We build sewing equipment and sell it by catalogue to trim shops and seat makers. They ask us for an automatic pattern sewing machine for leather car interiors, where the work lies in a flat template.

1. It sews any path in a field of 1300 x 850 mm.
2. Lockstitch seams must look alike in every sewing direction, also right round closed curves. The machine trims its own threads.
3. Up to 1500 stitches a minute, with stitches of 0.5 to 12.7 mm. Tell us what speed is lost on long stitches. Our leathers with backing need up to 100 N at the needle.
4. Templates are 3 to 6 mm thick at the edge, have sewing slots of 6 mm or more, and weigh up to 10 kg with the work. They are loaded by hand without tools. Toggles standing 50 mm above the table must pass under the needle between seams.
5. Supply: single-phase 220 V, 50 Hz, 3.8 kW at most, and shop air at 0.5 MPa.
6. It works in a bay of 3 x 3 m, the operator's standing room apart. It arrives through a doorway 1500 mm wide and 2000 mm high, if need be in sections. Upper floors limit us to 900 kg.
7. The bobbin is changed from above without tools, and nothing may start meanwhile. An emergency stop is within reach on every side.
8. We expect to sell 150 a year. Parts and assembly should cost no more than EUR 15,000, without heavy spending on tooling.
9. We have machining centres, lathes, grinding, press brakes, welding, a joinery shop and a paint line. Suppliers near us cast, forge, extrude, mould, print, cut sheet and plate, harden, plate and make circuit boards.

## Design

**What has to move**

The field and the equal stitch shape this machine. A lockstitch forms differently when the work leaves the needle sideways, so with a fixed head the seam would change its look round a curve. I therefore turn the needle and the hook together about the needle's axis. Closed curves need endless turning, so power and signals reach both units, with air for the head and oil for the hook, through slip rings and hollow spindles.

Next, either the head travels or the template does. A travelling head would take both turning units along, and the hook would need an opening under the whole field, so nothing would support the work. I move the template over a closed table, under an arm with the needle at its end.

The beam needs 850 mm of travel and is 52 mm deep. Starting 115 mm behind the needle, it ends at 1017 mm, so I put the column at 1045 mm. The table reaches 870 mm ahead of the needle, because the field's far edge comes 850 mm forward.

**An arm over a metre long**

The hook's point passes the needle with a gap of 0.1 mm, so the arm is designed for stiffness. It is a welded box of S235, 190 mm wide and 163 mm deep at the nose, with 20 mm sides and 12 mm webs. Its second moment is about 35 million mm⁴, so 100 N at the needle bends it 100 × 1045³ / (3 × 210,000 × 35,000,000) = 0.005 mm. The column's own bending adds about 0.003 mm, and the hand hole in the arm's top a little more. A casting would do as well, but it needs a large pattern. At 150 a year and a tight cost, cut plate wins.

The base is welded from box tube 60 mm wide. A 25 mm plate ties column, ball screw and hook unit together. Its seats, the rail pads and the hook pads are faced after welding, since welding would pull them out of true.

**Feeding between stitches**

The template may move only while the needle is clear. With a 20 mm crank and a 52 mm rod, the tip is above the table for about 208° of each turn, or 23 ms at 1500 stitches a minute.

Along the arm, a 750 W servo drives a 25 mm ball screw of 20 mm lead. Its 2.4 N m gives about 670 N. Beam, clamp bar and payload come to about 36 kg. The screw adds ½ × 3.7 kg × 12.5² × (2π/20)² = 29 kg. That gives about 10 m/s², or 10,000 × 0.023² / 4 = 1.3 mm in 23 ms. The rotor slows this a little, but the motor rests for two fifths of each turn and may exceed its rating in between. A 3 mm stitch then runs at about 1000 a minute and a 12.7 mm stitch at about 490. A larger motor would bring more rotor inertia and exceed the power limit, so the controller slows the needle instead.

Two screws, one per side, would resist skewing better but cost a second drive. With the clamp bar 650 mm off centre, the skewing moment is 13.7 kg × 10 m/s² × 0.65 m = 89 N m. Rail blocks 90 mm apart take that with about 500 N each, which is little for size 20, rated at over 17 kN. One central screw is enough.

Screw and rails lie under the table, out of the operator's way. Two 16 mm risers pass through 22 mm slots and carry the beam. Lint can fall through these slots onto the rails, so the blocks have wipers. Across the field, a 400 W servo with a 3:1 reducer and a toothed belt pulls the clamp bar with 215 N. Beam and bar are 6063 extrusions, sawn and drilled. Four 20 mm air cylinders close the jaw with 4 × 314 mm² × 0.45 MPa = 565 N, and two tapered pins locate the template.

**Two units on one axis**

A shaft linking head and hook would have to run round the whole throat. I give each turn its own 400 W servo, with 3:1 in the reducer and 3:1 in the belt, for 10.5 N m. The head weighs about 11 kg. Taken at 80 mm radius that is 0.07 kg m², so a 90° corner takes about 0.22 s at 600°/s. Spindle, housing, bearings and wheel are the same above and below, so one design of each serves both. The price of separate motors is that the controller alone keeps needle and hook in step.

The needle has a 750 W servo, belted one to one. At its worst angle the crank needs 100 N × 20 mm × 1.07 = 2.1 N m, against 2.4 N m rated. The hook has a 400 W servo geared up 1:2, since it turns twice per stitch. A small stepper swings the trimming knife under a sprung fixed blade.

With needle and presser raised, only 21 mm is free over the table, too little for the toggles. So the whole head rides on two rails and lifts a further 50 mm. A 50 mm cylinder raises about 20 kg with 790 N. Going down, it holds the head on an adjustable hard stop, because that height sets the hook timing. Two gussets brace the shelf that carries the head.

**Making and joining**

At 150 a year I avoid moulds. Most brackets and the sheet covers are laser-cut, most housings milled from 6061, and the belt guards sintered from PA12. Shafts are turned and ground, and the table is routed plywood. Servos come in two sizes only.

The frame is welded and faced first. Then come the Y rails, screw and saddle, the hook unit, the arm, the cabinet, the table, the beam with its clamp, the lift and the head. The hook unit hangs on M8 screws in 10 mm holes over peelable 1 mm shims. It is swept from the needle bar and then dowelled. The top cover and the operator's panel come last. One energy chain serves the beam and another the clamp bar, while the head's leads run inside the arm.

For service, the bobbin case comes out through a lift-off hatch. A flap in the table's front edge drops so that the operator can reach the needle. Before release it needs a switch, so that nothing starts meanwhile. A plunger under it, like the hatch's, would stand in its way as it drops, so the switch's kind and place have still to be worked out.

**Check against the brief**

- Field 1300 x 850 mm: met, with 3 mm beyond it at each end before the buffers.
- Equal stitches: needle and hook turn together without end; the look and the trimming are to be tested.
- Speed: 1500 a minute is met only up to about 1.3 mm stitches, somewhat less in thick leather, and missed above that. The lengths themselves are met. Are 1000 a minute at 3 mm and 490 at 12.7 mm enough for you?
- Needle force 100 N: met by the drive. It needs 2.1 N m only as the needle goes in, and the motor gives 2.4 N m continuously and about three times that briefly, which covers friction. Whether the sprung foot, with 27 N, holds such leather down as the needle leaves it is to be tested; if not, it needs a stiffer spring.
- Templates: met. The jaw opens 13.9 mm between lip and pins and closes to 2.4 mm, and the clearance under the raised needle is 71 mm, for toggles of 50 mm. The foot's 5 mm toe leaves 0.5 mm a side in a 6 mm slot.
- Supply: the six servos give 3.1 kW at their shafts, which draws about 3.8 kW with losses and the 24 V units. That is the limit itself, so it is to be tested. Air is used at 0.45 MPa.
- Bay: met without guards and curtain. The field sweeps 2.6 m across, which leaves 200 mm a side for the template's border and the guard, and table and chain need about 2.5 m in depth. Whether rear guard and curtain fit in the 0.5 m left depends on the beam's stopping time, which is to be tested. At the ends of the cross travel the field overhangs the table by 290 mm. How far a loaded template sags there must be worked out; wider wings would carry it within the same sweep.
- Doorway: met at 1290 mm wide and 1702 mm high, with front frame, wings and beam off. The beam must be squared again on site.
- Mass: met without the guards, about 800 kg. With 10 kg of template and work on the table, guards and curtain may add 90 kg at most, which is to be weighed.
- Bobbin: the change from above is met, and a switch under the hatch keeps the drives and the air off. But with the air off, nothing in the model holds up the raised head, about 20 kg. Before release its cylinder needs a check valve or a lock.
- Emergency stops: missed. There is one on the cover above the head and one each at the left and rear edges, but none on the right, and the one on the cover is 770 mm in from the front edge.
- Guards: missed. The moving beam needs a risk assessment. Before release, fixed guards at the sides and rear must keep people from it and from the overhanging template, and a light curtain across the front must hold drives and air off while anyone reaches in, as the jaw too can crush fingers. The main switch and the start and clamp keys must move outside these, with a stop button on each of the four sides. Still to be worked out are the beam's stopping time, which sets the curtain's distance, and the widest border of a template, which sets the place of the side guards. The model doesn't have these changes yet: it still has the main switch, keys and stop buttons on the machine itself, and lacks the guards, the light curtain and the switch on the front flap.
- Cost: not costed, so the EUR 15,000 isn't shown; parts and assembly must be priced, guards included. Welded plate, the repeated turning unit, two servo sizes and parts without moulds serve it, but guards and curtain add to it.

design.py (build123d, millimetres) builds the pieces and their assembly, and ends with product, the parts list, where each made piece names the folder of its shop programs. Part 1 of 7:

FILE: design.py
"""Pattern sewing machine with a lifting, turning head and a field of 1300 x 850 mm.

x runs along the arm from the needle to the column (Y feed), y along the beam (X feed), z up.
"""
import math
from functools import cache

from build123d import *


# ---------------------------------------------------------------- table and frame
TOP, BOARD, BAND = 835, 15, 2                          # table height, plywood, edge band
TABLE_FRONT, TABLE_REAR, TABLE_HALF, TABLE_CORNER = -870, 1510, 1010, 50
SEAM_X, SEAM_Y, SEAM = -250, 605, 0.5                  # joints between the panels, and half their gap
FLAP_X, FLAP_HALF, FLAP_CORNER = -590, 275, 40
HATCH_FRONT, HATCH_R, HATCH_T, HATCH_LEDGE = -145, 115, 5, 10
HATCH_SWITCH_X, HATCH_SWITCH_L, HATCH_SWITCH_H = -52, 44, 16   # the hatch's interlock
SLOT_FROM, SLOT_TO, SLOT_W = 85, 1045, 22
TUBE, TUBE_WALL, TUBE_R = 60, 5, 8
FRONT_X, MID_X, WALL_X, REAR_X, SIDE_Y = -90, 505, 1084, 1310, 410     # middles of the posts
BASE_Z, UPPER_Z, SIDE_RAIL_H = 115, 595, 100           # undersides of the lower and upper rails
DECK, DECK_WIDE, DECK_WALL, DECK_R = 40, 60, 5, 8      # tubes under the table
INNER_Y, FRONT_BEARER_Y, BEARER_Y = 200, (500, 825), 110
# Bed, rail pads and hook pads, and the foot bars and nose of the arm, are faced after welding
PLATE, SKIM = 24, 1                                    # from 25 plate
BED_HALF, BED_NECK, PAD_W, PAD_SHOULDER = 180, 140, 40, 3
BED_SEATS = ((68, 145), (1035, 1340))                  # faced for the ball screw's supports and the column
BED_BEARER_H, HOOK_PAD_T, SHIM_T = 40, 19, 1
SPLICE_T, SPLICE_X = 10, (-200, -90)                   # the front frame and the wings unbolt for delivery, which leaves 1290 of width
WING_RAIL = (40, 30, 4, 6)                             # width, height, wall, corner
UNDER = TOP - BOARD
DECK_Z = UNDER - DECK
POST_TOP = DECK_Z - DECK
BED_Z = UPPER_Z + TUBE + PLATE
PAD_Z = UPPER_Z + SIDE_RAIL_H + PLATE
SPAN = 2 * SIDE_Y - TUBE
FEET = [(-48, SIDE_Y), (-48, -SIDE_Y), (FRONT_X, 0), (1155, SIDE_Y), (1155, -SIDE_Y)]
CASTORS = [(FRONT_X, 310), (FRONT_X, -310), (REAR_X, 345), (REAR_X, -345)]
CASTOR_SWIVEL = (270, 180, 0, 0)
FOOT_PAD_T, CASTOR_PAD_T = 20, 10
BRACE_FOOT, BRACE_KNEE, BRACE_TOP = (464, 375), (708, 595), (893, 790)  # pins of a wing brace, y and z
BRACE_W, STRUT_W, LUG_T, BRACKET_H, BRACKET_HALF = 25, 20, 4, 40, 24
WING_RAIL_Y = BRACE_TOP[0] - BRACKET_HALF - WING_RAIL[0] / 2

# ---------------------------------------------------------------- cabinet
WALL_FACE, WALL_T, SKIN = WALL_X + TUBE / 2, 4, 2
CABINET_HALF = SIDE_Y + TUBE / 2
INLET_X, INLET_Z, INLET_W, INLET_H, INLET_DEEP = 1200, 318, 96, 64, 25
REGULATOR_Y, REGULATOR_Z = -287, 400
EARTH_AT, LEAD_WAY, AIR_WAY, ROOF_WAY = (-300, 330), (-75, 375), (-130, 565), (1240, 58)
WAY_D, BUSHING_BORE = 44, 41                           # holes for cables, and their bushings
SWITCH_AT, DOOR_EARTH = (1215, 300), (-320, 200)      # main switch on the left side
FAN_Y, FAN_Z, FAN = 200, 480, 120
IO_Y, IO_Z, IO_W, IO_H, IO_LIFT = 110, 270, 110, 80, 10
IO_PLUG_Y, IO_POWER, IO_LINK = 32, (-48, -14), (45, -12)   # the board's plugs
IO_INPUTS = {name: 11.4 * (i - 3.5) for i, name in enumerate(("X_HOME", "Y_HOME", "HEAD_HOME", "HOOK_HOME", "LIFT_UP", "LIFT_DOWN", "AIR_OK", "THREAD"))}
IO_OUTPUTS = {name: 10 * (i - 2.5) for i, name in enumerate(("LIFT", "CLAMP", "PRESSER", "TENSION_RELEASE", "THREAD_CLAMP", "OIL_PUMP"))}
# Units on the cabinet's wall: width, height, depth and places in y and z
SERVO_DRIVER = (45, 160, 150, [(50 + 58 * i, 470) for i in range(6)])
CONTROLLER = (160, 110, 40, [(280, 270)])
STEPPER_DRIVER = (34, 110, 76, [(-60, 270)])
SUPPLY = (50, 125, 115, [(-125, 270)])
VALVES = (100, 70, 60, [(-230, 240)])
SAFETY_RELAY = (23, 100, 110, [(-60, 480)])
CONTACTOR = (45, 80, 90, [(-120, 480)])
MAINS_FILTER = (60, 100, 45, [(-200, 480)])
BREAKER = (36, 80, 70, [(-340, 500)])
FUSES = (60, 80, 60, [(-275, 500)])
DUMP_VALVE = (40, 70, 50, [(-325, 230)])
WALL_UNITS = (SERVO_DRIVER, CONTROLLER, STEPPER_DRIVER, SUPPLY, VALVES, SAFETY_RELAY, CONTACTOR, MAINS_FILTER, BREAKER, FUSES, DUMP_VALVE)
EARTH_T, EARTH_HOLES, EARTH_TERMINALS = 10, (-48, 48), (-30, -10, 10, 30)      # earth bar

# ---------------------------------------------------------------- arm and lift; heights over the table
ARM_HALF, ARM_SIDE, ARM_WEB, ARM_BEND = 95, 20, 12, 20
NOSE_X, NOSE_HALF, KNEE_X, COLUMN_X, SHOULDER_X, ARM_REAR = 146, 83, 456, 1045, 992, 1340     # the beam stops 25 short of the column
ARM_UNDER, ARM_TOP, THROAT_H, BACK_H, NOSE_TOP = 412, 575, 165, 424, 745
WEB_END = -50                                          # the webs end above the ball screw
ARM_IN, ARM_START = ARM_HALF - ARM_SIDE, NOSE_X + PLATE
ARM_FOOT = BED_Z - TOP
FOOT_BAR_W, ARM_BOLT_Y = 72, 148
LID_FROM, LID_TO = 450, 970
COVER_FRONT, COVER_FACE, COVER_HALF, COVER_REAR, COVER_TOP = -62, 35, 85, 160, 865
LIFT, LIFT_RAIL_Y, LIFT_RAIL_Z, LIFT_RAIL_L = 50, 52, 455, 280
LIFT_BLOCK_Z, SLIDE_T, SLIDE_HALF, SLIDE_TOP = (515, 635), 18, 76, 680
GUSSET_T, GUSSET_EDGE, GUSSET_TAP = 5, 11, 23          # thickness, screw to edge, depth of the threads
GUSSET_SCREWS = (59, 95)                               # from the corner, along the head shelf and up the lift slide alike
BRACKET_T, STOP_Z, STOP_H = 15, 414, 16
PANEL_X, PANEL_Y, PANEL_Z, PANEL_W, PANEL_H, PANEL_T = -95, -135, 520, 200, 170, 28
PIPE_WALL = 3
PIPE_D, PIPE_Z, PIPE_BEND_X, PIPE_R, PIPE_ANGLE, PIPE_LEG, PIPE_CLAMP_X = 22, 541, 325, 55, 60, 70, 205
SCANNER_X, SCANNER_Y, SCANNER_Z = 26, -130, 404
STOP_BUTTON_Z, HOSE_Z, SLOT_X = 445, 618, 220

# ---------------------------------------------------------------- feed; the beam's sizes run from its lower front edge
BEAM_X, BEAM_H, BEAM_NEAR, Y_TRAVEL = 660, 10, 115, 850
BAR_Y, X_TRAVEL, JAW_LIFT = 385, 1300, 15
OVERRUN = 3                                            # from the field's edge to the buffers
Y_BUFFER, X_BUFFER = (40, 20, 8, 20), (20, 15, 6, 10)  # diameter, height, stud and its length
Y_STOP_L, Y_STOP_H = 30, 60
RAIL_20 = (20, 17.5, 5, 44, 77.5, 30, 32, 36)          # HGR20 and HGH20CA: rail w, h, screw; block w, l, height, holes across and along
RAIL_15 = (15, 15, 4, 34, 61.4, 28, 26, 26)            # HGR15 and HGH15CA
RAIL_PITCH, Y_RAIL_X, Y_RAIL_L, X_RAIL_L = 60, 575, 1040, 1760
Y_BLOCK_X, SADDLE_FROM, SADDLE_TO, SADDLE_T = (-10, 80), -70, 140, 20
SADDLE_WAIST = -10                                     # stays clear of the hook base while the buffers give
SADDLE_Z = PAD_Z + RAIL_20[5]
LEAD, SCREW_D, SCREW_H, NUT_D, NUT_X, NUT_L = 20, 25, 34, 47, 18, 50   # SFE2520 in BK20 and BF20
SCREW_Z = BED_Z + SCREW_H
FLOAT_X, FIXED_X, COUPLING_X, Y_MOTOR_X, MOUNT_T = 98, 1070, 1137, 1205, 16
RISER_T, RISER_CAP_T, RISER_CAP_HALF = 16, 6, 35
BEAM_W, BEAM_T, BEAM_HALF, X_RAIL_Z = 52, 66, 897, 15
X_BLOCK_Y = BEAM_HALF - X_BUFFER[1] - OVERRUN - X_TRAVEL / 2 - RAIL_15[4] / 2
END, END_H, PULLEY_X, BELT_Z = 76, 62, 14, 45.5
BAR_HALF, BAR_WEB, BAR_TOP, BAR_BOTTOM = 480, 6, 85, 1 - BEAM_H
LIP_L, LIP_H, LIP_T, LIP_RISE, LIP_BEVEL = 40, 20, 0.8, 0.5, 12        # the nose of the lip skims the table
BAR_BACK = -RAIL_15[5]
BAR_FRONT = BAR_BACK - BAR_WEB
LIP_Z = LIP_RISE + LIP_T - BEAM_H
TEMPLATE_PIN, PIN_OUT, WEDGE_T = 6, 3.5, 4.5            # for templates with an edge of 3 to 6 mm
JAW_Z = 0.2 + PIN_OUT + JAW_LIFT - BEAM_H
CLAMP_Y, CLAMP_X, CLAMP_Z, JAW_T = (-445, -255, 255, 445), BAR_FRONT - 16, 22, 6
CHAIN_Y, CHAIN_END_X, CHAIN_WAY_X = -330, 1090, 1150
Y_CHAIN, X_CHAIN, CHAIN_LINK, CHAIN_TAB = 24, 14, 30, 24       # sections of the chains, and their end links
X_CHAIN_RUNS, X_CHAIN_BRACKET_Y = (4, 43), -45

# ---------------------------------------------------------------- turning units; levels from the spindle's flange
HEAD_ANGLE, HEAD_FLANGE, HOOK_FLANGE = 35, 348, -140
FLANGE_D, FLANGE_T, PILOT_D, SPINDLE_BORE, SPINDLE_L = 98, 10, 36, 25, 160
BIG_BEARING = (50, 80, 16)                             # 7010
NECK_D, NECK_FROM, NECK_TO, BEARING_U, LIP_D, SHOULDER_D = 114, 12, 100, (16, 86), 72, 58
SHELF_T, WHEEL_U, WHEEL_BORE, NUT_U, DRIVE_U, DRIVE_T = 16, 120, 48, 140, 158, 8
SHELF_U = NECK_TO + SHELF_T
HEAD_PINION, HOOK_PINION = 67.2, 177.1                 # centres of the belts 350-5M and 560-5M
WHEEL_TEETH, PINION_TEETH, REDUCTION, SENSOR_R = 60, 20, 3, 44
BELT_SET, SENSOR_GAP, FINE = 0.6, 1, 1                 # a drive shifts so far each way to tension its belt; home switches are M8 x 1
MOTOR_SET = 1                                          # the needle and hook motors slide so far each way in their slots
RING_D, RING_L = 54, 185
SERVO_400 = (60, 90, 50, 70, 14, 30, 4)                # flange, length, pilot, bolt circle, shaft, its length, screw
SERVO_750 = (80, 120, 70, 90, 19, 35, 5)
TURN_REDUCER, FEED_REDUCER = (60, 80, 42), (60, 71, 27)    # square, length, shaft
PLUG_400, PLUG_750 = SERVO_400[1] - 39, SERVO_750[1] - 39      # from the flange to the plug

# ---------------------------------------------------------------- head; x along the main shaft, heights over the table
HEAD_BOTTOM, HEAD_TOP, HEAD_LEFT, HEAD_RIGHT, NOTCH_Y, NOTCH_Z = 75, 248, 62, -55, 42, 155
FACE_X, FACE_T, SPLIT_X, CHAMBER_X, STEP_X, HEAD_REAR = -14, 4, 9, 39, 43, 70
CAGE_FRONT, CAGE_LEFT, CAGE_RIGHT, CAGE_WALL, CAGE_ROOF = -45, 38, -90, 10, 12
MOTOR_Y, MOTOR_Z, SHAFT_Z, SHAFT_D, MAIN_PULLEY_X, MAIN_TEETH = -30, 289, 178, 12, 73, 24
CRANK, HOP, ROD_L = 20, 4, 52                          # 40 mm stroke
ECCENTRIC, ECCENTRIC_X = (50, 62, 6), 32.5             # a 6710 bearing on the crank's rim lifts the presser at each stitch
ROD_X, ROD_T, LEVER_X, LEVER_T, CRANK_X = 11, 6, 17.4, 4, 24
WEIGHT_R, WEIGHT_T = 36, 7.5                           # the counterweight
LINK_BEARING, LINK_EYE = (10, 6), 7.5                  # HK0606 in every eye of rod, lever and rocker
PIN_D, PIN_END, RUN, PRESS = 6, 5, 0.04, 0.03          # pins, running play and interference
SEAT = 0.02                                            # interference of a bearing seat
# Link take-up: lowest 290 degrees after the needle's top, with 140 mm paid out as the loop rounds the hook, highest at 60
PIVOT, ROCKER_L, LEVER_L, EYE = (14, SHAFT_Z + 51), 41, 38, (64, 44)
BAR_D, BUSH_D, BUSH_L, BUSH_Z, PRESSER_Y, PRESSER_LIFT = 8, 12, 20, (77, 160), 20, 20
NEEDLE_TIP, NEEDLE_L, NEEDLE_BAR_Z, NEEDLE_BAR_L = 21, 44, 56, 172   # 3 mm up from its lowest, the eye is 2 mm under the hook's point
FOOT_Z, PRESSER_BAR_Z, PRESSER_BAR_L, COLLAR_Z, COLLAR_L = 6, 34, 186, 104, 8
TOE_D, TOE_H, RING_GUARD_T = 5, 4.5, 1.5               # the toe runs in a template slot of 6 mm or more
LIFTER_Z, LIFTER_T, LIFTER_Y = SHAFT_Z + ECCENTRIC[1] / 2 + HOP / 2, 8, 53
ROD_GAP = 0.5                                          # between the presser's lifter and its piston
CONE_AT, CONE_TILT, CONE_OUT, CONE_L, CONE_T = (142, 161), 35, 42, 128, 4
CONE_SWING, CONE_BEND = 20, -10                        # the cone points away from the head, so that it pulls off past the motor
CONE_BORE, CONE_PIN_D, CONE_PIN_L = 16, 10, 75
PLUGS = [(24, 129), (-6, 113)]
LOOP_GUIDES, LOOP_GUIDE_Y = [(15, 118), (25, 118)], -40  # the thread runs from one up to the take-up and down to the other
SIDE_GUIDE, SIDE_GUIDE_Y, LOW_GUIDE, GUIDE_OUT = (3, 84), -31, (-10, -4), 12   # and on round the head to the needle bar
TENSION_Z, THREAD_CLAMP_Z, GUIDE_AT, GUIDE_L = (225, 185), 281, (0, 232), 52

# ---------------------------------------------------------------- hook base
BASE_T, HOOK_Z, HOOK_R, HOOK_FACE, HOOK_SHAFT_D = 10, -29, 21, 0.75, 8
HOOK_BOSS_X, HOOK_WALL_X, HOOK_REAR, HOOK_TOP, HOOK_PULLEY_X = 30, 44, 52, -14, 55
HOOK_MOTOR, HOOK_TEETH = (38, -93), (28, 14)
CARRIER_T, NEEDLE_PLATE_D = 6, 76
FINGER_W, FINGER_TIP, FINGER_R, THREAD_GAP = 3, -4.2, 16.5, 0.7        # the loop slips out between the finger and the basket
OIL_X, OIL_BORE, TRAY_HALF, TRAY_FRONT, TRAY_Z = 40, HOOK_SHAFT_D + 0.03, 25, -8, -60
CAP_WAYS = [(6, (-6, -3)), (5, (3, -8)), (3, (8, 0))]  # leads of hook motor and knife, and the oil tube
KNIFE_AT, KNIFE_REST, KNIFE_SWING, KNIFE_L, KNIFE_Z, KNIFE_T = (-12, -44), 105, 26, 48, -7.3, 1.2
KNIFE_HUB, KNIFE_SET_Z, KNIFE_FLAT, KNIFE_MOTOR_L = 11, -1.7, 2, 70

CLEAR = {3: 3.4, 4: 4.5, 5: 5.5, 6: 6.6, 8: 9, 10: 11, 16: 17.5}       # clearance holes
COUNTERBORE = {3: 6.5, 4: 8, 5: 10, 6: 11, 8: 15}
PITCH = {3: 0.5, 4: 0.7, 5: 0.8, 6: 1, 8: 1.25, 10: 1.5, 12: 1.75, 16: 2}
CAP_HEAD = {3: (5.5, 2.5), 4: (7, 3), 5: (8.5, 4), 6: (10, 5), 8: (13, 6), 16: (24, 14)}    # head and key
HEX = {8: (13, 5.3), 16: (24, 10)}
LOCK_NUT = {4: (7, 3.2, 5), 5: (8, 4.7, 6.2), 8: (13, 6.8, 9.2)}       # flats, hexagon and height
NUT = {4: (7, 3.2), 5: (8, 4.7)}                       # flats and height
WASHER_T, WASHER_8, SERRATED_5 = 4, (8.4, 16, 1.6), (5.3, 10, 1)


# ================================================================ features
# A point across X is (y, z), across Y (x, z), across Z (x, y). A third number rounds that corner.
CUT, KEEP = Mode.SUBTRACT, Mode.INTERSECT
AXES = {"X": Vector(1, 0, 0), "Y": Vector(0, 1, 0), "Z": Vector(0, 0, 1)}


def across(axis, level):
    return {"X": Plane.YZ.offset(level), "Y": Plane.XZ.offset(-level), "Z": Plane.XY.offset(level)}[axis]


def polar(radius, angle, centre=(0, 0)):
    return centre[0] + radius * math.cos(math.radians(angle)), centre[1] + radius * math.sin(math.radians(angle))


def circle_of(diameter, count, start=45, centre=(0, 0)):
    return [polar(diameter / 2, start + 360 * i / count, centre) for i in range(count)]


def grid(us, vs):
    return [(u, v) for u in us for v in vs]


def both(offset, middle=0):
    return middle - offset, middle + offset


def rect(u0, u1, v0, v1, r=0):
    return [(u0, v0, r), (u1, v0, r), (u1, v1, r), (u0, v1, r)]


def square(side, r=0, centre=(0, 0)):
    return rect(*both(side / 2, centre[0]), *both(side / 2, centre[1]), r)


def mirrored(half):
    """A closed outline from its half on the +v side."""
    return half + [(p[0], -p[1], *p[2:]) for p in half[::-1]]


def slope(a, b):
    return math.degrees(math.atan2(b[1] - a[1], b[0] - a[0]))


def outline(points):
    """A sketch through the points, with their corners rounded."""
    corners = []
    for i, point in enumerate(points):
        here, r = Vector(point[:2]), point[2] if len(point) > 2 else 0
        back, on = ((Vector(p[:2]) - here).normalized() for p in (points[i - 1], points[(i + 1) % len(points)]))
        half = math.acos(max(-1, min(1, back.dot(on)))) / 2
        reach = r / math.tan(half)
        corners.append((here + back * reach, r and here + (back + on).normalized() * (r / math.sin(half) - r), here + on * reach))
    with BuildSketch() as sketch:
        with BuildLine():
            for (start, middle, end), following in zip(corners, corners[1:] + corners[:1]):
                if (end - start).length > 1e-6:
                    ThreePointArc(start, middle, end)
                if (following[0] - end).length > 1e-6:
                    Line(end, following[0])
        make_face()
    return sketch.sketch


def prism(axis, points, start, end, mode=Mode.ADD):
    extrude(across(axis, start) * outline(points), amount=end - start, dir=AXES[axis], mode=mode)


def block(x0, x1, y0, y1, z0, z1, mode=Mode.ADD):
    prism("Z", rect(x0, x1, y0, y1), z0, z1, mode)


def rounds(axis, points, diameter, start, end, mode=Mode.ADD):
    with BuildSketch() as sketch:
        with Locations(*points):
            Circle(diameter / 2)
    extrude(across(axis, start) * sketch.sketch, amount=end - start, dir=AXES[axis], mode=mode)


def holes(axis, points, diameter, start, end):
    rounds(axis, points, diameter, start, end, CUT)


def seats(axis, level, points, way=1):
    """Places on a face, with z out of it: way is 1 on the face toward +axis, else -1."""
    plane = across(axis, level)
    return [Location(Plane(plane.from_local_coords(p), x_dir=plane.x_dir, z_dir=AXES[axis] * way)) for p in points]


def countersinks(axis, level, points, diameter, way=1):
    with Locations(*seats(axis, level, points, way)):
        Cone(0, diameter / 2, diameter / 2, align=(Align.CENTER, Align.CENTER, Align.MAX), mode=CUT)


def sunk(axis, points, size, face, back):
    """Through holes for ISO 10642 screws."""
    holes(axis, points, CLEAR[size], face, back)
    countersinks(axis, face, points, 2.24 * size + 0.2, 1 if face > back else -1)


def counterbored(axis, points, size, face, seat, back):
    """Through holes for ISO 4762 screws, whose heads lie on the level seat."""
    holes(axis, points, CLEAR[size], face, back)
    holes(axis, points, COUNTERBORE[size], face, seat)


def turned(profile, mode=Mode.ADD):
    """Revolves points (diameter, z) about Z."""
    revolve(Plane.XZ * outline([(p[0] / 2, *p[1:]) for p in profile]), Axis.Z, mode=mode)


def sleeve(bore, outside, start, end, edge=0.3):
    turned([(bore, start + edge), (bore + 2 * edge, start), (outside - 2 * edge, start), (outside, start + edge),
            (outside, end - edge), (outside - 2 * edge, end), (bore + 2 * edge, end), (bore, end - edge)])


def pin(diameter, start, end, edge=0.5):
    turned([(0, start), (diameter - 2 * edge, start), (diameter, start + edge), (diameter, end - edge), (diameter - 2 * edge, end), (0, end)])


def hexagon(flats, start, end, mode=Mode.ADD):
    prism("Z", circle_of(flats / math.cos(math.radians(30)), 6, 0), start, end, mode)


def link(axis, a, ra, b, rb, start, end, mode=Mode.ADD):
    """Two eyes and the tangents between them."""
    lean = math.degrees(math.acos((ra - rb) / math.dist(a, b)))
    up, down = slope(a, b) + lean, slope(a, b) - lean
    with BuildSketch() as sketch:
        with BuildLine():
            ThreePointArc(polar(ra, up, a), polar(ra, slope(b, a), a), polar(ra, down, a))
            Line(polar(ra, down, a), polar(rb, down, b))
            ThreePointArc(polar(rb, down, b), polar(rb, slope(a, b), b), polar(rb, up, b))
            Line(polar(rb, up, b), polar(ra, up, a))
        make_face()
    extrude(across(axis, start) * sketch.sketch, amount=end - start, dir=AXES[axis], mode=mode)


def strip(path, thickness, radius):
    """The outline of a bent strip that lies to the left of path; radius is the inner one."""
    near, far = [], []
    for i, point in enumerate(path):
        before, after = slope(path[max(i - 1, 0)], path[max(i, 1)]), slope(path[min(i, len(path) - 2)], path[min(i + 1, len(path) - 1)])
        turn = (after - before + 180) % 360 - 180
        near.append((*point, turn and radius + thickness * (turn > 0)))
        far.append((*polar(thickness / math.cos(math.radians(turn / 2)), before + turn / 2 + 90, point), turn and radius + thickness * (turn < 0)))
    return near + far[::-1]


def box_tube(axis, w, h, start, end, wall=TUBE_WALL, r=TUBE_R):
    prism(axis, rect(*both(w / 2), *both(h / 2), r), start, end)
    prism(axis, rect(*both(w / 2 - wall), *both(h / 2 - wall), r - wall), start, end, CUT)


def keyway(diameter, width, start, end):
    """DIN 6885 groove in a hub, toward +x."""
    block(0, diameter / 2 + 0.45 * width, *both(width / 2), start, end, CUT)


def key_on(diameter, width, start, end, mode=Mode.ADD):
    """DIN 6885 key on a shaft along Z, toward +x, or its seat."""
    prism("X", rect(*both(width / 2), start, end, width / 2), diameter / 2 - 0.6 * width, diameter / 2 + 0.4 * width, mode)


def pitch_radius(teeth):
    return teeth * 5 / (2 * math.pi)


def tip_radius(teeth):
    return pitch_radius(teeth) - 0.57                  # HTD 5M


def meet(a, ra, b, rb):
    """Where two links of lengths ra and rb, hinged at a and b, meet on the left of a to b."""
    d = math.dist(a, b)
    return polar(ra, slope(a, b) + math.degrees(math.acos((ra * ra + d * d - rb * rb) / (2 * ra * d))), a)


def on_frame(frame, places):
    return [frame * at for at in places]


def spots(frame, points, axis="Z"):
    """Where points in a frame's own plane lie across an axis."""
    return [tuple(v for v, name in zip((frame * Pos(*p)).position, "XYZ") if name != axis) for p in points]


# ================================================================ hole patterns and frames
O = [(0, 0)]
INNER_HOLES = (-150, 250, 650, 1050, 1450)
OUTER_HOLES = (80, 430, 780, 1130, 1450)
SEAM_HOLES = (-960, -460, 0, 460, 960)
FRONT_HOLES = (-795, -610, -550)
SEAM_EDGE = 17                                         # from a seam to its screws
BRACE_X = (FRONT_X, WALL_X)
BRACE_HOLES = both(14)
BRACKET_SCREWS = grid(BRACE_X, [s * (BRACE_TOP[0] + y) for y in BRACE_HOLES for s in (1, -1)])
TABLE_HOLES = (grid(INNER_HOLES + FRONT_HOLES[2:], both(INNER_Y)) + grid(OUTER_HOLES, both(SEAM_EDGE, SEAM_Y) + both(SEAM_EDGE, -SEAM_Y) + both(WING_RAIL_Y))
               + grid(both(SEAM_EDGE, SEAM_X), SEAM_HOLES) + grid(FRONT_HOLES, [s * y for y in FRONT_BEARER_Y for s in (1, -1)]))
LATCH_X, LATCH_Y = -835, FLAP_HALF + 35
LATCH_HOLES, KEEPER_HOLES, BOLT_THROW = grid(both(14), both(18)), grid(both(14), [-48]), 32
HINGE_Y, HINGE_R, HINGE_HOLES = 130, 4, grid([16], (-20, 0, 20))
FLAP_STOP_X, FLAP_STOP_HOLES = -770, grid(both(12), [-20])
EDGE_STOP_HOLES = grid([-18], both(15))                # stop buttons under the left and rear edges
EDGE_STOPS = [Pos(-400, TABLE_HALF - 45, UNDER) * Rot(0, 0, 90), Pos(TABLE_REAR - 45, -400, UNDER)]
HATCH_SWITCH, HATCH_SWITCH_HOLES = Pos(HATCH_SWITCH_X, HATCH_R, UNDER), grid(both(18), [14])
DECK_COVER_HOLES = grid((ARM_REAR + 30, TABLE_REAR - 35), both(ARM_HALF + 25))
CHAIN_END_HOLES = grid([CHAIN_END_X], both(26, CHAIN_Y))
CASTOR_HOLES = grid(both(30), both(38))
BED_JIG_HOLES, POST_HOLES = grid((300, 900), both(155)), grid(both(15), [380 - BASE_Z])
DOOR_HOLES = grid(both(SIDE_Y), (210, 385, 560))
WALL_WAYS, ROOF_WAYS = [LEAD_WAY, AIR_WAY], mirrored([ROOF_WAY]) + [(CHAIN_WAY_X, CHAIN_Y)]
SWITCH_HOLES = grid(both(18, SWITCH_AT[0]), [SWITCH_AT[1]])
FAN_HOLES = grid(both(52.5, FAN_Y), both(52.5, FAN_Z))
IO_HOLES = grid(both(IO_W / 2 - 5), both(IO_H / 2 - 5))
REGULATOR_HOLES = grid(both(38, REGULATOR_Y), [REGULATOR_Z + 30])
TANK_X, TANK_Z = -142, 540
TANK_HOLES = grid([FRONT_X], (TANK_Z + 20, TANK_Z - 20))
COLUMN_MIDDLE = (COLUMN_X + ARM_REAR) / 2
ARM_BOLTS = grid((COLUMN_MIDDLE, *both(118, COLUMN_MIDDLE)), [ARM_BOLT_Y])
ARM_DOWELS = [(COLUMN_MIDDLE - 60, ARM_BOLT_Y), (COLUMN_MIDDLE + 60, -ARM_BOLT_Y)]
ARM_LID_HOLES = grid((LID_FROM + 20, (LID_FROM + LID_TO) / 2, LID_TO - 20), both(64))
COVER_HOLES = grid([NOSE_X + 7], (440, 580, 720))
PIPE_CLAMP_HOLES, SADDLE_HOLES = grid([PIPE_CLAMP_X], both(18, PIPE_Z)), grid(both(13, PIPE_CLAMP_X), [PIPE_Z])
SCANNER_BRACKET_HOLES = grid(both(20, SCANNER_X), [ARM_UNDER + 12])
STOP_BUTTON_HOLES = grid(both(19), [STOP_BUTTON_Z + 19])
SLIDE_BACK = NOSE_X - RAIL_20[5]
SLIDE_X = SLIDE_BACK - SLIDE_T / 2
SLIDE_Z = HEAD_FLANGE + SHELF_U
SLIDE_HOLES, SLIDE_DOWELS = grid([SLIDE_X], (-62, -30, 30, 62)), grid([SLIDE_X], both(46))
GUSSET_Z = SLIDE_Z - SHELF_T / 2
GUSSET_HOLES = grid(GUSSET_SCREWS, [0]) + grid([0], GUSSET_SCREWS)
STOP_HOLES = grid(both(13), [STOP_Z + STOP_H / 2])
BRACKET_HOLES = grid([NOSE_X + PLATE / 2], (-30, 0, 30))
CYLINDER_HOLES, LIFT_PORTS = grid(both(24, SLIDE_X), both(24)), grid([SLIDE_X + 24], both(7))
FLOAT_HOLES = grid([FLOAT_X + 10], both(35))
FIXED_HOLES = grid((FIXED_X + 8, FIXED_X + 27), both(35))
MOUNT_HOLES = grid([Y_MOTOR_X - MOUNT_T / 2], both(58))
Y_STOP_X = (BEAM_NEAR + SADDLE_FROM - OVERRUN - Y_BUFFER[1], BEAM_NEAR + Y_TRAVEL + SADDLE_TO + OVERRUN + Y_BUFFER[1])
Y_STOP_HOLES, Y_BUFFER_AT = grid([-Y_STOP_L / 2], both(11)), (0, RAIL_20[5] + SADDLE_T / 2)
Y_HOME = (130, 62)
NUT_HOLES = grid(both(26), both(15))
NUT_BLOCK_HOLES = grid((NUT_X + 8, NUT_X + 30), both(22))
RISER_DOWELS, RISER_SCREWS = (8, 44), (20, 32)
END_HOLES = [(8, 8), (44, 8), (45, 54)]
X_BUFFER_AT = (-13, X_RAIL_Z)
X_HOME, X_HOME_FACE, X_HOME_L, X_HOME_PITCH = (-X_TRAVEL / 2 - X_BLOCK_Y - 10, 26.5), -3.5, 25, 0.5    # under the belt; it sees the rail block
BEAM_WAY_IN, BEAM_WAY_OUT = (CHAIN_Y - 30, 28), (41, 45)       # leads run inside the beam, behind and under the belt
BELT_FACE = PULLEY_X - tip_radius(PINION_TEETH)        # inner face of the belt's front run
BELT_T, BELT_PLATE_T, BELT_SCREW_GRIP = 2, 5.5, 8.5
BELT_CLAMP_HOLES, BELT_BLOCK_HOLES = grid(both(12.5), both(10, BELT_Z)), grid(both(23), [BELT_Z])
CLAMP_HOLES = [(-15, 8), (15, 32)]
TENSION_Y, TENSION_X, BLOCK_HALF = 70, -8.5, 30          # the belt's loose end is drawn toward the fixed one
TENSION_HOLES = [(y + TENSION_Y, z) for y, z in BELT_BLOCK_HOLES]
TEMPLATE_PINS = grid([CLAMP_X], both(350))
LIP_HOLES, WEDGE_HOLES = grid((-460, -330, -130, 130, 330, 460), [4]), grid(both(6), [4])
READER_Z = (19, 65)
READER_HOLES = grid([0], (READER_Z[0] + 7, READER_Z[1] - 7))
X_CHAIN_HOLES, LINK_HOLES = grid(both(12, X_CHAIN_BRACKET_Y), [76.5]), grid((-17, -6), [0])
Y_CHAIN_HOLES = grid((CHAIN_Y + 28, CHAIN_Y + 52), [40])
FLANGE_HOLES = grid(both(32), both(20))
NECK_HOLES = circle_of(98, 6, 30)
HEAD_PILLARS = grid([-20], both(60)) + grid([75], both(55))
HOOK_PILLARS = [(-44, -44), (44, -44), (63, 10)]
HOOK_PLATE_HOLES, TURN_GUARD_HOLES = grid((-45, 55), both(BEARER_Y)), grid(both(49), [75])
PAD_DOWEL = (41, 13)
HOOK_PLATE_DOWELS = grid([PAD_DOWEL[0]], both(BEARER_Y, PAD_DOWEL[1]))
HOOK_GUARD_HOLES = [(-14, -64), (5, -107)]
RING_HOLES = circle_of(63, 4)
REDUCER_CIRCLE, REDUCER_PILOT = 52, 40
FEED_REDUCER_HOLES = [(-31, -31), (-31, 31), (14, -31), (14, 31)]
CAGE_HOLES, CAGE_DOWELS = (grid(xs, (CAGE_LEFT - 5, CAGE_RIGHT + 5)) for xs in ((48, 64), [56]))
BAR_FRAME_HOLES, BAR_FRAME_DOWELS = [(-14, 83), (35, 83), (-33, 128), (42, 169)], [(10, 82), (-24, 108)]
FACE_HOLES = [(-47, 240), (50, 244), (-21, 96), (37, 98)]
SIDE_COVER_HOLES = grid([-9, 28], [195])
GUARD_HOLES = grid(both(42, MOTOR_Y), [MOTOR_Z])
LEVER_GUARD_HOLES, RING_GUARD_HOLE = grid([35], (188, 228)), (-5, 23)
CONE_HOLES = [(-110, -6), (-128, -6)]
HOOK_FOOT_HOLES = grid([HOOK_REAR - 4], (-15, 22, 52))
CARRIER_HOLES = grid((36, 46), both(18))
PLATE_HOLES = circle_of(66, 2, 119)
KNIFE_MOTOR_HOLES = grid(both(13, KNIFE_AT[0]), both(13, KNIFE_AT[1]))
FIXED_KNIFE_HOLES, TRAY_HOLES = grid([-27.5], (11, 17.5)), grid(both(17), [HOOK_Z - 10])
FINGER_HOLES = grid((-9, -2), [30])
CRANK_PIN = (0, SHAFT_Z + CRANK)
LEVER_PIN = meet(CRANK_PIN, LEVER_L, PIVOT, ROCKER_L)
STUD_Z = SHAFT_Z + CRANK - ROD_L

TABLE = Pos(0, 0, TOP)
BEAM = Pos(BEAM_X, 0, TOP + BEAM_H)
BAR = BEAM * Pos(0, BAR_Y, 0)
HEAD = TABLE * Rot(0, 0, HEAD_ANGLE)
UPPER = Pos(0, 0, TOP + HEAD_FLANGE)
LOWER = Pos(0, 0, TOP + HOOK_FLANGE) * Rot(0, 180, 0)
UPPER_SPINDLE, LOWER_SPINDLE = UPPER * Rot(0, 0, HEAD_ANGLE), LOWER * Rot(0, 0, 90 - HEAD_ANGLE)
UPPER_REDUCER = UPPER * Pos(HEAD_PINION, 0, DRIVE_U + DRIVE_T) * Rot(0, 180, 0) * Rot(0, 0, 90)
LOWER_REDUCER = LOWER * Pos(0, HOOK_PINION, NECK_TO)
X_REDUCER = BEAM * Pos(PULLEY_X, -BEAM_HALF - END / 2, END_H) * Rot(180, 0, 0)
X_IDLER = BEAM * Pos(PULLEY_X, BEAM_HALF + END / 2, BELT_Z)
Y_MOTOR = seats("X", Y_MOTOR_X, [(0, SCREW_Z)], -1)[0]
MAIN_MOTOR = HEAD * seats("X", HEAD_REAR - CAGE_WALL, [(MOTOR_Y, MOTOR_Z)])[0]
MAIN_SHAFT = HEAD * seats("X", 0, [(0, SHAFT_Z)])[0] * Rot(0, 0, 90)   # z along the shaft, x toward the crank pin
HOOK_SERVO = HEAD * seats("X", HOOK_WALL_X, [HOOK_MOTOR])[0] * Rot(0, 0, 180)
HOOK_SHAFT = HEAD * seats("X", 0, [(0, HOOK_Z)])[0]
KNIFE = HEAD * Pos(*KNIFE_AT, HOOK_TOP)
CONE_FOOT = HEAD * seats("X", FACE_X - FACE_T, [CONE_AT])[0] * Rot(0, 0, -CONE_TILT)   # x away from the cone's tip, z into the head
CONE_SEAT = Pos(CONE_BEND, 0, 0) * Rot(0, -CONE_SWING, 0) * Pos(0, 0, -CONE_OUT) * Rot(0, -90, 0)
CONE = CONE_FOOT * CONE_SEAT * Pos(0, 0, CONE_T)
PANEL = TABLE * seats("X", PANEL_X, [(PANEL_Y, PANEL_Z)], -1)[0] * Rot(0, 0, 180)
INLET = seats("Y", -CABINET_HALF, [(INLET_X, INLET_Z)], -1)[0]
IO_BOARD = seats("X", WALL_FACE + WALL_T + IO_LIFT, [(IO_Y, IO_Z)])[0]
BRACES = [Pos(x, 0, 0) * Rot(0, 0, turn) for x in BRACE_X for turn in (0, 180)]
Y_STOPS = [Pos(x, y, PAD_Z) * Rot(0, 0, turn) for x, turn in zip(Y_STOP_X, (0, 180)) for y in both(SIDE_Y)]
# End links, with x along the chain: on the table and the beam, and on the beam and the clamp bar
Y_CHAIN_ENDS = Pos(CHAIN_END_X + 18, CHAIN_Y, 3), seats("Y", CHAIN_Y + 14, [(BEAM_W + 94, 134)], -1)[0] * Rot(0, 0, 12)
X_CHAIN_ENDS = Pos(X_CHAIN_RUNS[1], 0, BEAM_T) * Rot(0, 0, -90), Pos(X_CHAIN_RUNS[0], X_CHAIN_BRACKET_Y - 7, BEAM_T + 2 + SKIN) * Rot(0, 0, -90)


def rail_holes(length, middle=0):
    count = int((length - 30) // RAIL_PITCH) + 1
    return [middle + RAIL_PITCH * (i - (count - 1) / 2) for i in range(count)]


def unit_holes(unit):
    w, h, _, places = unit
    return [(y + dy, z + dz) for y, z in places for dy, dz in grid(both(w / 2 - 10) if w > 80 else [0], both(h / 2 + 7))]


def servo_holes(servo, centre=(0, 0)):
    return circle_of(servo[3], 4, centre=centre)


def motor_slots(servo, centre, front, back):
    """The motor slides along z to tension its belt; its nuts ride in pockets at the back."""
    flats, height = NUT[servo[6]]
    slots = [([centre], servo[2] + 0.1, MOTOR_SET, front), (servo_holes(servo, centre), CLEAR[servo[6]], MOTOR_SET, front),
             (servo_holes(servo, centre), flats + 0.2, MOTOR_SET + 1.7, back - height - 0.3)]
    for places, width, travel, start in slots:
        for y, z in places:
            link("X", (y, z - travel), width / 2, (y, z + travel), width / 2, start, back, CUT)


Y_BLOCK_HOLES = [(x + dx, y + dy) for x, y in grid(Y_BLOCK_X, both(SIDE_Y)) for dx, dy in grid(both(RAIL_20[7] / 2), both(RAIL_20[6] / 2))]
LIFT_BLOCK_HOLES = [(y + dy, z + dz) for y, z in grid(both(LIFT_RAIL_Y), LIFT_BLOCK_Z) for dy, dz in grid(both(RAIL_20[6] / 2), both(RAIL_20[7] / 2))]
X_BLOCK_HOLES = [(y + dy, X_RAIL_Z + dz) for y in both(X_BLOCK_Y) for dy, dz in grid(both(RAIL_15[7] / 2), both(RAIL_15[6] / 2))]
LIFT_RAIL_HOLES = grid(both(LIFT_RAIL_Y), rail_holes(LIFT_RAIL_L, LIFT_RAIL_Z + LIFT_RAIL_L / 2))
CLAMP_SCREW_HOLES = [(y + dy, CLAMP_Z + dz) for y in CLAMP_Y for dy, dz in CLAMP_HOLES]


# ================================================================ frame
@cache
def make_base_side_rail():
    with BuildPart() as p:
        box_tube("X", TUBE, TUBE, FRONT_X + TUBE / 2, REAR_X - TUBE / 2)
        holes("Z", [(x, 0) for x, y in FEET if y == SIDE_Y], 18, -TUBE / 2, 0)     # room for the feet's studs
    return p.part


@cache
def make_base_centre_rail():
    with BuildPart() as p:
        box_tube("X", TUBE, TUBE, FRONT_X + TUBE / 2, REAR_X - TUBE / 2)
    return p.part


@cache
def make_base_front_rail():
    with BuildPart() as p:
        box_tube("Y", TUBE, TUBE, *both(SPAN / 2))
        holes("Z", O, 18, -TUBE / 2, 0)
    return p.part


@cache
def make_cross_rail():
    with BuildPart() as p:
        box_tube("Y", TUBE, TUBE, *both(SPAN / 2))
    return p.part


@cache
def make_half_rail():
    with BuildPart() as p:
        box_tube("Y", TUBE, TUBE, *both((SIDE_Y - TUBE) / 2))
    return p.part


@cache
def make_front_post():
    with BuildPart() as p:
        box_tube("Z", TUBE, TUBE, 0, POST_TOP - BASE_Z)
        holes("Y", POST_HOLES, 6, -TUBE / 2, 0)
    return p.part


@cache
def make_rear_post():
    with BuildPart() as p:
        box_tube("Z", TUBE, TUBE, 0, POST_TOP - BASE_Z)
        holes("X", [(0, z - BASE_Z) for y, z in DOOR_HOLES if y > 0], 5, 0, TUBE / 2)
    return p.part


@cache
def make_post():
    with BuildPart() as p:
        box_tube("Z", TUBE, TUBE, 0, UPPER_Z - BASE_Z - TUBE)
    return p.part


@cache
def make_tank_post():
    with BuildPart() as p:
        box_tube("Z", TUBE, TUBE, 0, UPPER_Z - BASE_Z - TUBE)
        holes("Y", [(0, z - BASE_Z - TUBE) for x, z in TANK_HOLES], 5, -TUBE / 2, 0)
    return p.part


@cache
def make_top_side_rail():
    with BuildPart() as p:
        box_tube("X", TUBE, SIDE_RAIL_H, FRONT_X + TUBE / 2, REAR_X - TUBE / 2)
    return p.part


@cache
def make_bed_bearer():
    with BuildPart() as p:
        box_tube("X", TUBE, BED_BEARER_H, FRONT_X + TUBE / 2, MID_X - TUBE / 2)
    return p.part


@cache
def make_hook_pad():
    with BuildPart() as p:                             # carries the hook unit
        prism("Z", rect(FRONT_X + TUBE / 2 + 2, 68, *both(20), 4), 0, HOOK_PAD_T)
        holes("Z", [(x, 0) for x, y in HOOK_PLATE_HOLES if y > 0], 8, 0, HOOK_PAD_T)
        holes("Z", [PAD_DOWEL], 6 - PRESS, 0, HOOK_PAD_T)
    return p.part


@cache
def make_outrigger():
    with BuildPart() as p:
        box_tube("Y", DECK, DECK, INNER_Y - 30 - SIDE_Y, SEAM_Y + 40 - SIDE_Y, DECK_WALL, DECK_R)
    return p.part


@cache
def make_seam_bearer():
    with BuildPart() as p:
        box_tube("Y", DECK_WIDE, DECK, *both(TABLE_HALF - 30), DECK_WALL, DECK_R)
        holes("Z", grid(both(SEAM_EDGE), SEAM_HOLES), 5, 0, DECK / 2)
    return p.part


@cache
def make_inner_bearer():
    with BuildPart() as p:
        box_tube("X", DECK, DECK, SEAM_X + DECK_WIDE / 2, TABLE_REAR - 30, DECK_WALL, DECK_R)
        holes("Z", grid(INNER_HOLES, [0]), 5, 0, DECK / 2)
        holes("Y", grid(SPLICE_X, [0]), CLEAR[8], *both(DECK / 2))
    return p.part


@cache
def make_outer_bearer():
    with BuildPart() as p:
        box_tube("X", DECK_WIDE, DECK, SEAM_X + DECK_WIDE / 2, TABLE_REAR - 30, DECK_WALL, DECK_R)
        holes("Z", grid(OUTER_HOLES, both(SEAM_EDGE)), 5, 0, DECK / 2)
        holes("Y", grid(SPLICE_X, [0]), CLEAR[8], *both(DECK_WIDE / 2))
    return p.part


@cache
def make_front_bearer():
    with BuildPart() as p:
        box_tube("X", DECK, DECK, FRONT_HOLES[0] - 15, SEAM_X - DECK_WIDE / 2, DECK_WALL, DECK_R)
        holes("Z", grid(FRONT_HOLES, [0]), 5, 0, DECK / 2)
    return p.part


@cache
def make_short_bearer():
    with BuildPart() as p:
        box_tube("X", DECK, DECK, FLAP_X, SEAM_X - DECK_WIDE / 2, DECK_WALL, DECK_R)
        holes("Z", grid(FRONT_HOLES[2:], [0]), 5, 0, DECK / 2)
    return p.part


@cache
def make_splice_plate():
    with BuildPart() as p:
        prism("Y", rect(SEAM_X + DECK_WIDE / 2, SPLICE_X[1] + 20, *both(17)), *both(SPLICE_T / 2))
        holes("Y", grid(SPLICE_X, [0]), 8, *both(SPLICE_T / 2))
    return p.part


@cache
def make_wing_rail():
    w, h, wall, r = WING_RAIL
    with BuildPart() as p:
        box_tube("X", w, h, SEAM_X + DECK_WIDE / 2 + 5, TABLE_REAR - 30, wall, r)
        holes("Z", grid(OUTER_HOLES, [0]), 5, 0, h / 2)
    return p.part


@cache
def make_bed():
    with BuildPart() as p:                             # ties column, ball screw and hook unit together
        prism("Z", mirrored([(FRONT_X - 15, BED_NECK - 15, 15), (100, BED_NECK - 15, 30), (220, BED_HALF, 30), (ARM_REAR, BED_HALF, 15)]), -PLATE, SKIM)
        for start, end in BED_SEATS:
            block(start, end, *both(BED_HALF), 0, SKIM, CUT)
        holes("Z", O, NECK_D + 8, -PLATE, SKIM)
        holes("Z", BED_JIG_HOLES, CLEAR[8], -PLATE, SKIM)
        prism("Z", mirrored([(Y_MOTOR_X - 24, 49, 5), (Y_MOTOR_X + 12, 49, 5), (Y_MOTOR_X + 12, 80, 12), (ARM_REAR + 20, 80)]), -PLATE, 0, CUT)    # the Y motor draws out to the rear
        holes("Z", mirrored(ARM_BOLTS), 16, -PLATE, 0)
        holes("Z", ARM_DOWELS, 10 - PRESS, -PLATE, 0)
        holes("Z", FLOAT_HOLES + FIXED_HOLES + MOUNT_HOLES + [Y_HOME], 8, -PLATE, 0)
    return p.part


@cache
def make_rail_pad():
    with BuildPart() as p:                             # the rail lies against the shoulder
        block(Y_STOP_X[0] - Y_STOP_L - 5, Y_STOP_X[1] + Y_STOP_L + 5, *both(PAD_W / 2), -PLATE, 0)
        block(*both(Y_RAIL_L / 2, Y_RAIL_X), RAIL_20[0] / 2, PAD_W / 2, 0, PAD_SHOULDER)
        holes("Z", grid(rail_holes(Y_RAIL_L, Y_RAIL_X), [0]), 5, -16, 0)
        holes("Z", [(face + way * x, y) for face, way in zip(Y_STOP_X, (1, -1)) for x, y in Y_STOP_HOLES], 8, -19, 0)
    return p.part


@cache
def make_y_stop():
    with BuildPart() as p:
        block(-Y_STOP_L, 0, *both(PAD_W / 2), 0, Y_STOP_H)
        holes("Z", Y_STOP_HOLES, CLEAR[8], 0, Y_STOP_H)
        holes("X", [Y_BUFFER_AT], Y_BUFFER[2], -Y_STOP_L, 0)
    return p.part


@cache
def make_foot_pad():
    with BuildPart() as p:
        prism("Z", square(56, 5), -FOOT_PAD_T, 0)
        holes("Z", O, 16, -FOOT_PAD_T, 0)
    return p.part


@cache
def make_castor_pad():
    with BuildPart() as p:
        prism("Z", rect(*both(40), *both(50), 6), -CASTOR_PAD_T, 0)
        holes("Z", CASTOR_HOLES, 8, -CASTOR_PAD_T, 0)
    return p.part


@cache
def make_brace_lug():
    with BuildPart() as p:
        foot = CABINET_HALF - BRACE_FOOT[0]
        prism("X", [(foot, -24), (14, -14, 10), (14, 14, 10), (foot, 14)], *both(LUG_T / 2))
        holes("X", O, 8.4, *both(LUG_T / 2))
    return p.part


@cache
def make_lower_brace():
    length = math.dist(BRACE_FOOT, BRACE_KNEE)
    with BuildPart() as p:                             # a channel; the strut's tail rests on its back, past centre
        prism("Y", rect(*both(BRACE_W / 2), -15, BRACE_W - 15), -12, length + 12)
        prism("Y", rect(*both(STRUT_W / 2), -15 + (BRACE_W - STRUT_W) / 2, BRACE_W), -12, length + 12, CUT)
        holes("X", [(0, 0), (length, 0)], 8.4, *both(BRACE_W / 2))
    return p.part


@cache
def make_upper_brace():
    length = math.dist(BRACE_KNEE, BRACE_TOP)
    with BuildPart() as p:
        box_tube("Y", STRUT_W, STRUT_W, -32, length + 12, 2, 3)
        holes("X", [(0, 0), (length, 0)], 8.4, *both(STRUT_W / 2))
    return p.part


@cache
def make_brace_bracket():
    wall = (BRACE_W - STRUT_W) / 2
    with BuildPart() as p:
        prism("Y", rect(*both(BRACE_W / 2), -BRACKET_H, 0), *both(BRACKET_HALF))
        prism("Y", rect(*both(STRUT_W / 2), -BRACKET_H, -wall), *both(BRACKET_HALF), CUT)
        holes("X", [(0, BRACE_TOP[1] - UNDER)], 8.4, *both(BRACE_W / 2))
        holes("Z", grid([0], BRACE_HOLES), CLEAR[5], -wall, 0)
    return p.part


# ================================================================ cabinet
CABINET_Z = BASE_Z + TUBE


@cache
def make_cabinet_wall():
    with BuildPart() as p:
        prism("X", rect(*both(CABINET_HALF - 12), CABINET_Z, UPPER_Z, 2), 0, WALL_T)
        holes("X", [h for unit in WALL_UNITS for h in unit_holes(unit)] + REGULATOR_HOLES, 4, 0, WALL_T)
        holes("X", [(IO_Y + y, IO_Z + z) for y, z in IO_HOLES], 3, 0, WALL_T)
        holes("X", WALL_WAYS, WAY_D, 0, WALL_T)
        holes("X", [(EARTH_AT[0] + y, EARTH_AT[1]) for y in EARTH_HOLES], 5, 0, WALL_T)
    return p.part


@cache
def make_cabinet_floor():
    with BuildPart() as p:
        prism("Z", rect(WALL_FACE + WALL_T, REAR_X - TUBE / 2, *both(CABINET_HALF - 12), 2), 0, SKIN)
    return p.part


@cache
def make_cabinet_roof():
    with BuildPart() as p:
        prism("Z", rect(WALL_FACE + WALL_T, REAR_X - TUBE / 2, *both(CABINET_HALF - 12), 2), -SKIN, 0)
        holes("Z", ROOF_WAYS, WAY_D, -SKIN, 0)
    return p.part


def cabinet_side():
    prism("Y", rect(WALL_FACE - 10, ARM_REAR - 10, BASE_Z + 10, UPPER_Z + SIDE_RAIL_H - 10, 2), 0, SKIN)

@cache
def make_cabinet_right():
    with BuildPart() as p:
        cabinet_side()
        prism("Y", rect(*both(INLET_W / 2 - SKIN, INLET_X), *both(INLET_H / 2 - SKIN, INLET_Z), 2), 0, SKIN, CUT)
    return p.part


@cache
def make_cabinet_left():
    with BuildPart() as p:
        cabinet_side()
        holes("Y", [SWITCH_AT], 12, 0, SKIN)
        holes("Y", SWITCH_HOLES, CLEAR[4], 0, SKIN)
    return p.part


@cache
def make_inlet_tray():
    w, h = INLET_W / 2, INLET_H / 2
    with BuildPart() as p:
        prism("Y", strip([(-w, 0), (-w, -INLET_DEEP), (w, -INLET_DEEP), (w, 0)], SKIN, SKIN), *both(h - 2 * SKIN - 1))
        prism("X", strip([(-h, 0), (-h, -INLET_DEEP), (h, -INLET_DEEP), (h, 0)], SKIN, SKIN), *both(w - 2 * SKIN - 1))
        holes("Z", [(-16, 0)], 20.4, -INLET_DEEP, 0)
    return p.part


@cache
def make_cabinet_door():
    with BuildPart() as p:
        prism("X", rect(*both(CABINET_HALF - 10), BASE_Z + 10, UPPER_Z + TUBE - 10, 6), 0, SKIN)
        holes("X", DOOR_HOLES + [DOOR_EARTH], CLEAR[5], 0, SKIN)
        holes("X", FAN_HOLES, CLEAR[4], 0, SKIN)
        for y, z in ((FAN_Y, FAN_Z), (-FAN_Y, 280)):
            for i in range(-3, 4):
                prism("X", rect(*both(45, y), *both(3, z + 13 * i), 3), 0, SKIN, CUT)
    return p.part


# ================================================================ table
def table_holes(x0, x1, y0, y1):
    sunk("Z", [(x, y) for x, y in TABLE_HOLES + BRACKET_SCREWS if x0 < x < x1 and y0 < y < y1], 5, 0, -BOARD)


def pilot_holes(points):
    """For wood screws from below, on both sides of the middle."""
    holes("Z", mirrored(points), 2.8, -BOARD, -3)


def hatch_outline(less):
    return mirrored([(HATCH_FRONT + less, HATCH_R - less, 8), (HATCH_R - less, HATCH_R - less, HATCH_R - less)])


@cache
def make_centre_panel():
    notch = ARM_HALF + 3
    with BuildPart() as p:
        prism("Z", mirrored([(SEAM_X + SEAM, SEAM_Y - SEAM), (TABLE_REAR - BAND, SEAM_Y - SEAM), (TABLE_REAR - BAND, notch), (COLUMN_X - 5, notch, 6)]), -BOARD, 0)
        prism("Z", hatch_outline(0), -HATCH_T, 0, CUT)
        prism("Z", hatch_outline(HATCH_LEDGE), -BOARD, 0, CUT)
        prism("Z", rect(HATCH_FRONT, HATCH_FRONT + 30, *both(16), 7), -BOARD, 0, CUT)      # a finger hooks under the hatch
        holes("Z", spots(EDGE_STOPS[1], EDGE_STOP_HOLES), 2.8, -BOARD, -3)
        holes("Z", spots(HATCH_SWITCH, HATCH_SWITCH_HOLES), 2.8, -BOARD, -3)
        for y in both(SIDE_Y):
            prism("Z", rect(SLOT_FROM, SLOT_TO, *both(SLOT_W / 2, y), SLOT_W / 2), -BOARD, 0, CUT)
        holes("Z", [(CHAIN_END_X - 25, CHAIN_Y)], 34, -BOARD, 0)
        holes("Z", DECK_COVER_HOLES + CHAIN_END_HOLES, 2.8, -BOARD, 0)
        holes("Z", spots(Y_CHAIN_ENDS[0], LINK_HOLES), CLEAR[5], -BOARD, 0)       # room for the tips of the end link's screws
        table_holes(SEAM_X, TABLE_REAR, -SEAM_Y, SEAM_Y)
    return p.part


@cache
def make_front_panel():
    front, half = TABLE_FRONT + BAND, TABLE_HALF - BAND
    with BuildPart() as p:
        prism("Z", mirrored([(SEAM_X - SEAM, half), (front, half, TABLE_CORNER - BAND), (front, FLAP_HALF + SEAM), (FLAP_X + SEAM, FLAP_HALF + SEAM, FLAP_CORNER + SEAM)]), -BOARD, 0)
        pilot_holes([(LATCH_X + x, LATCH_Y + y) for x, y in LATCH_HOLES] + [(FLAP_X + x, HINGE_Y + y) for x, y in HINGE_HOLES])
        holes("Z", spots(EDGE_STOPS[0], EDGE_STOP_HOLES), 2.8, -BOARD, -3)
        table_holes(TABLE_FRONT, SEAM_X, -TABLE_HALF, TABLE_HALF)
    return p.part


@cache
def make_flap():
    with BuildPart() as p:
        prism("Z", mirrored([(TABLE_FRONT + BAND, FLAP_HALF - SEAM), (FLAP_X - SEAM, FLAP_HALF - SEAM, FLAP_CORNER - SEAM)]), -BOARD, 0)
        pilot_holes([(LATCH_X + x, LATCH_Y + y) for x, y in KEEPER_HOLES] + [(FLAP_X - x, HINGE_Y + y) for x, y in HINGE_HOLES])
        pilot_holes([(FLAP_STOP_X + x, FLAP_HALF + y) for x, y in FLAP_STOP_HOLES])
    return p.part
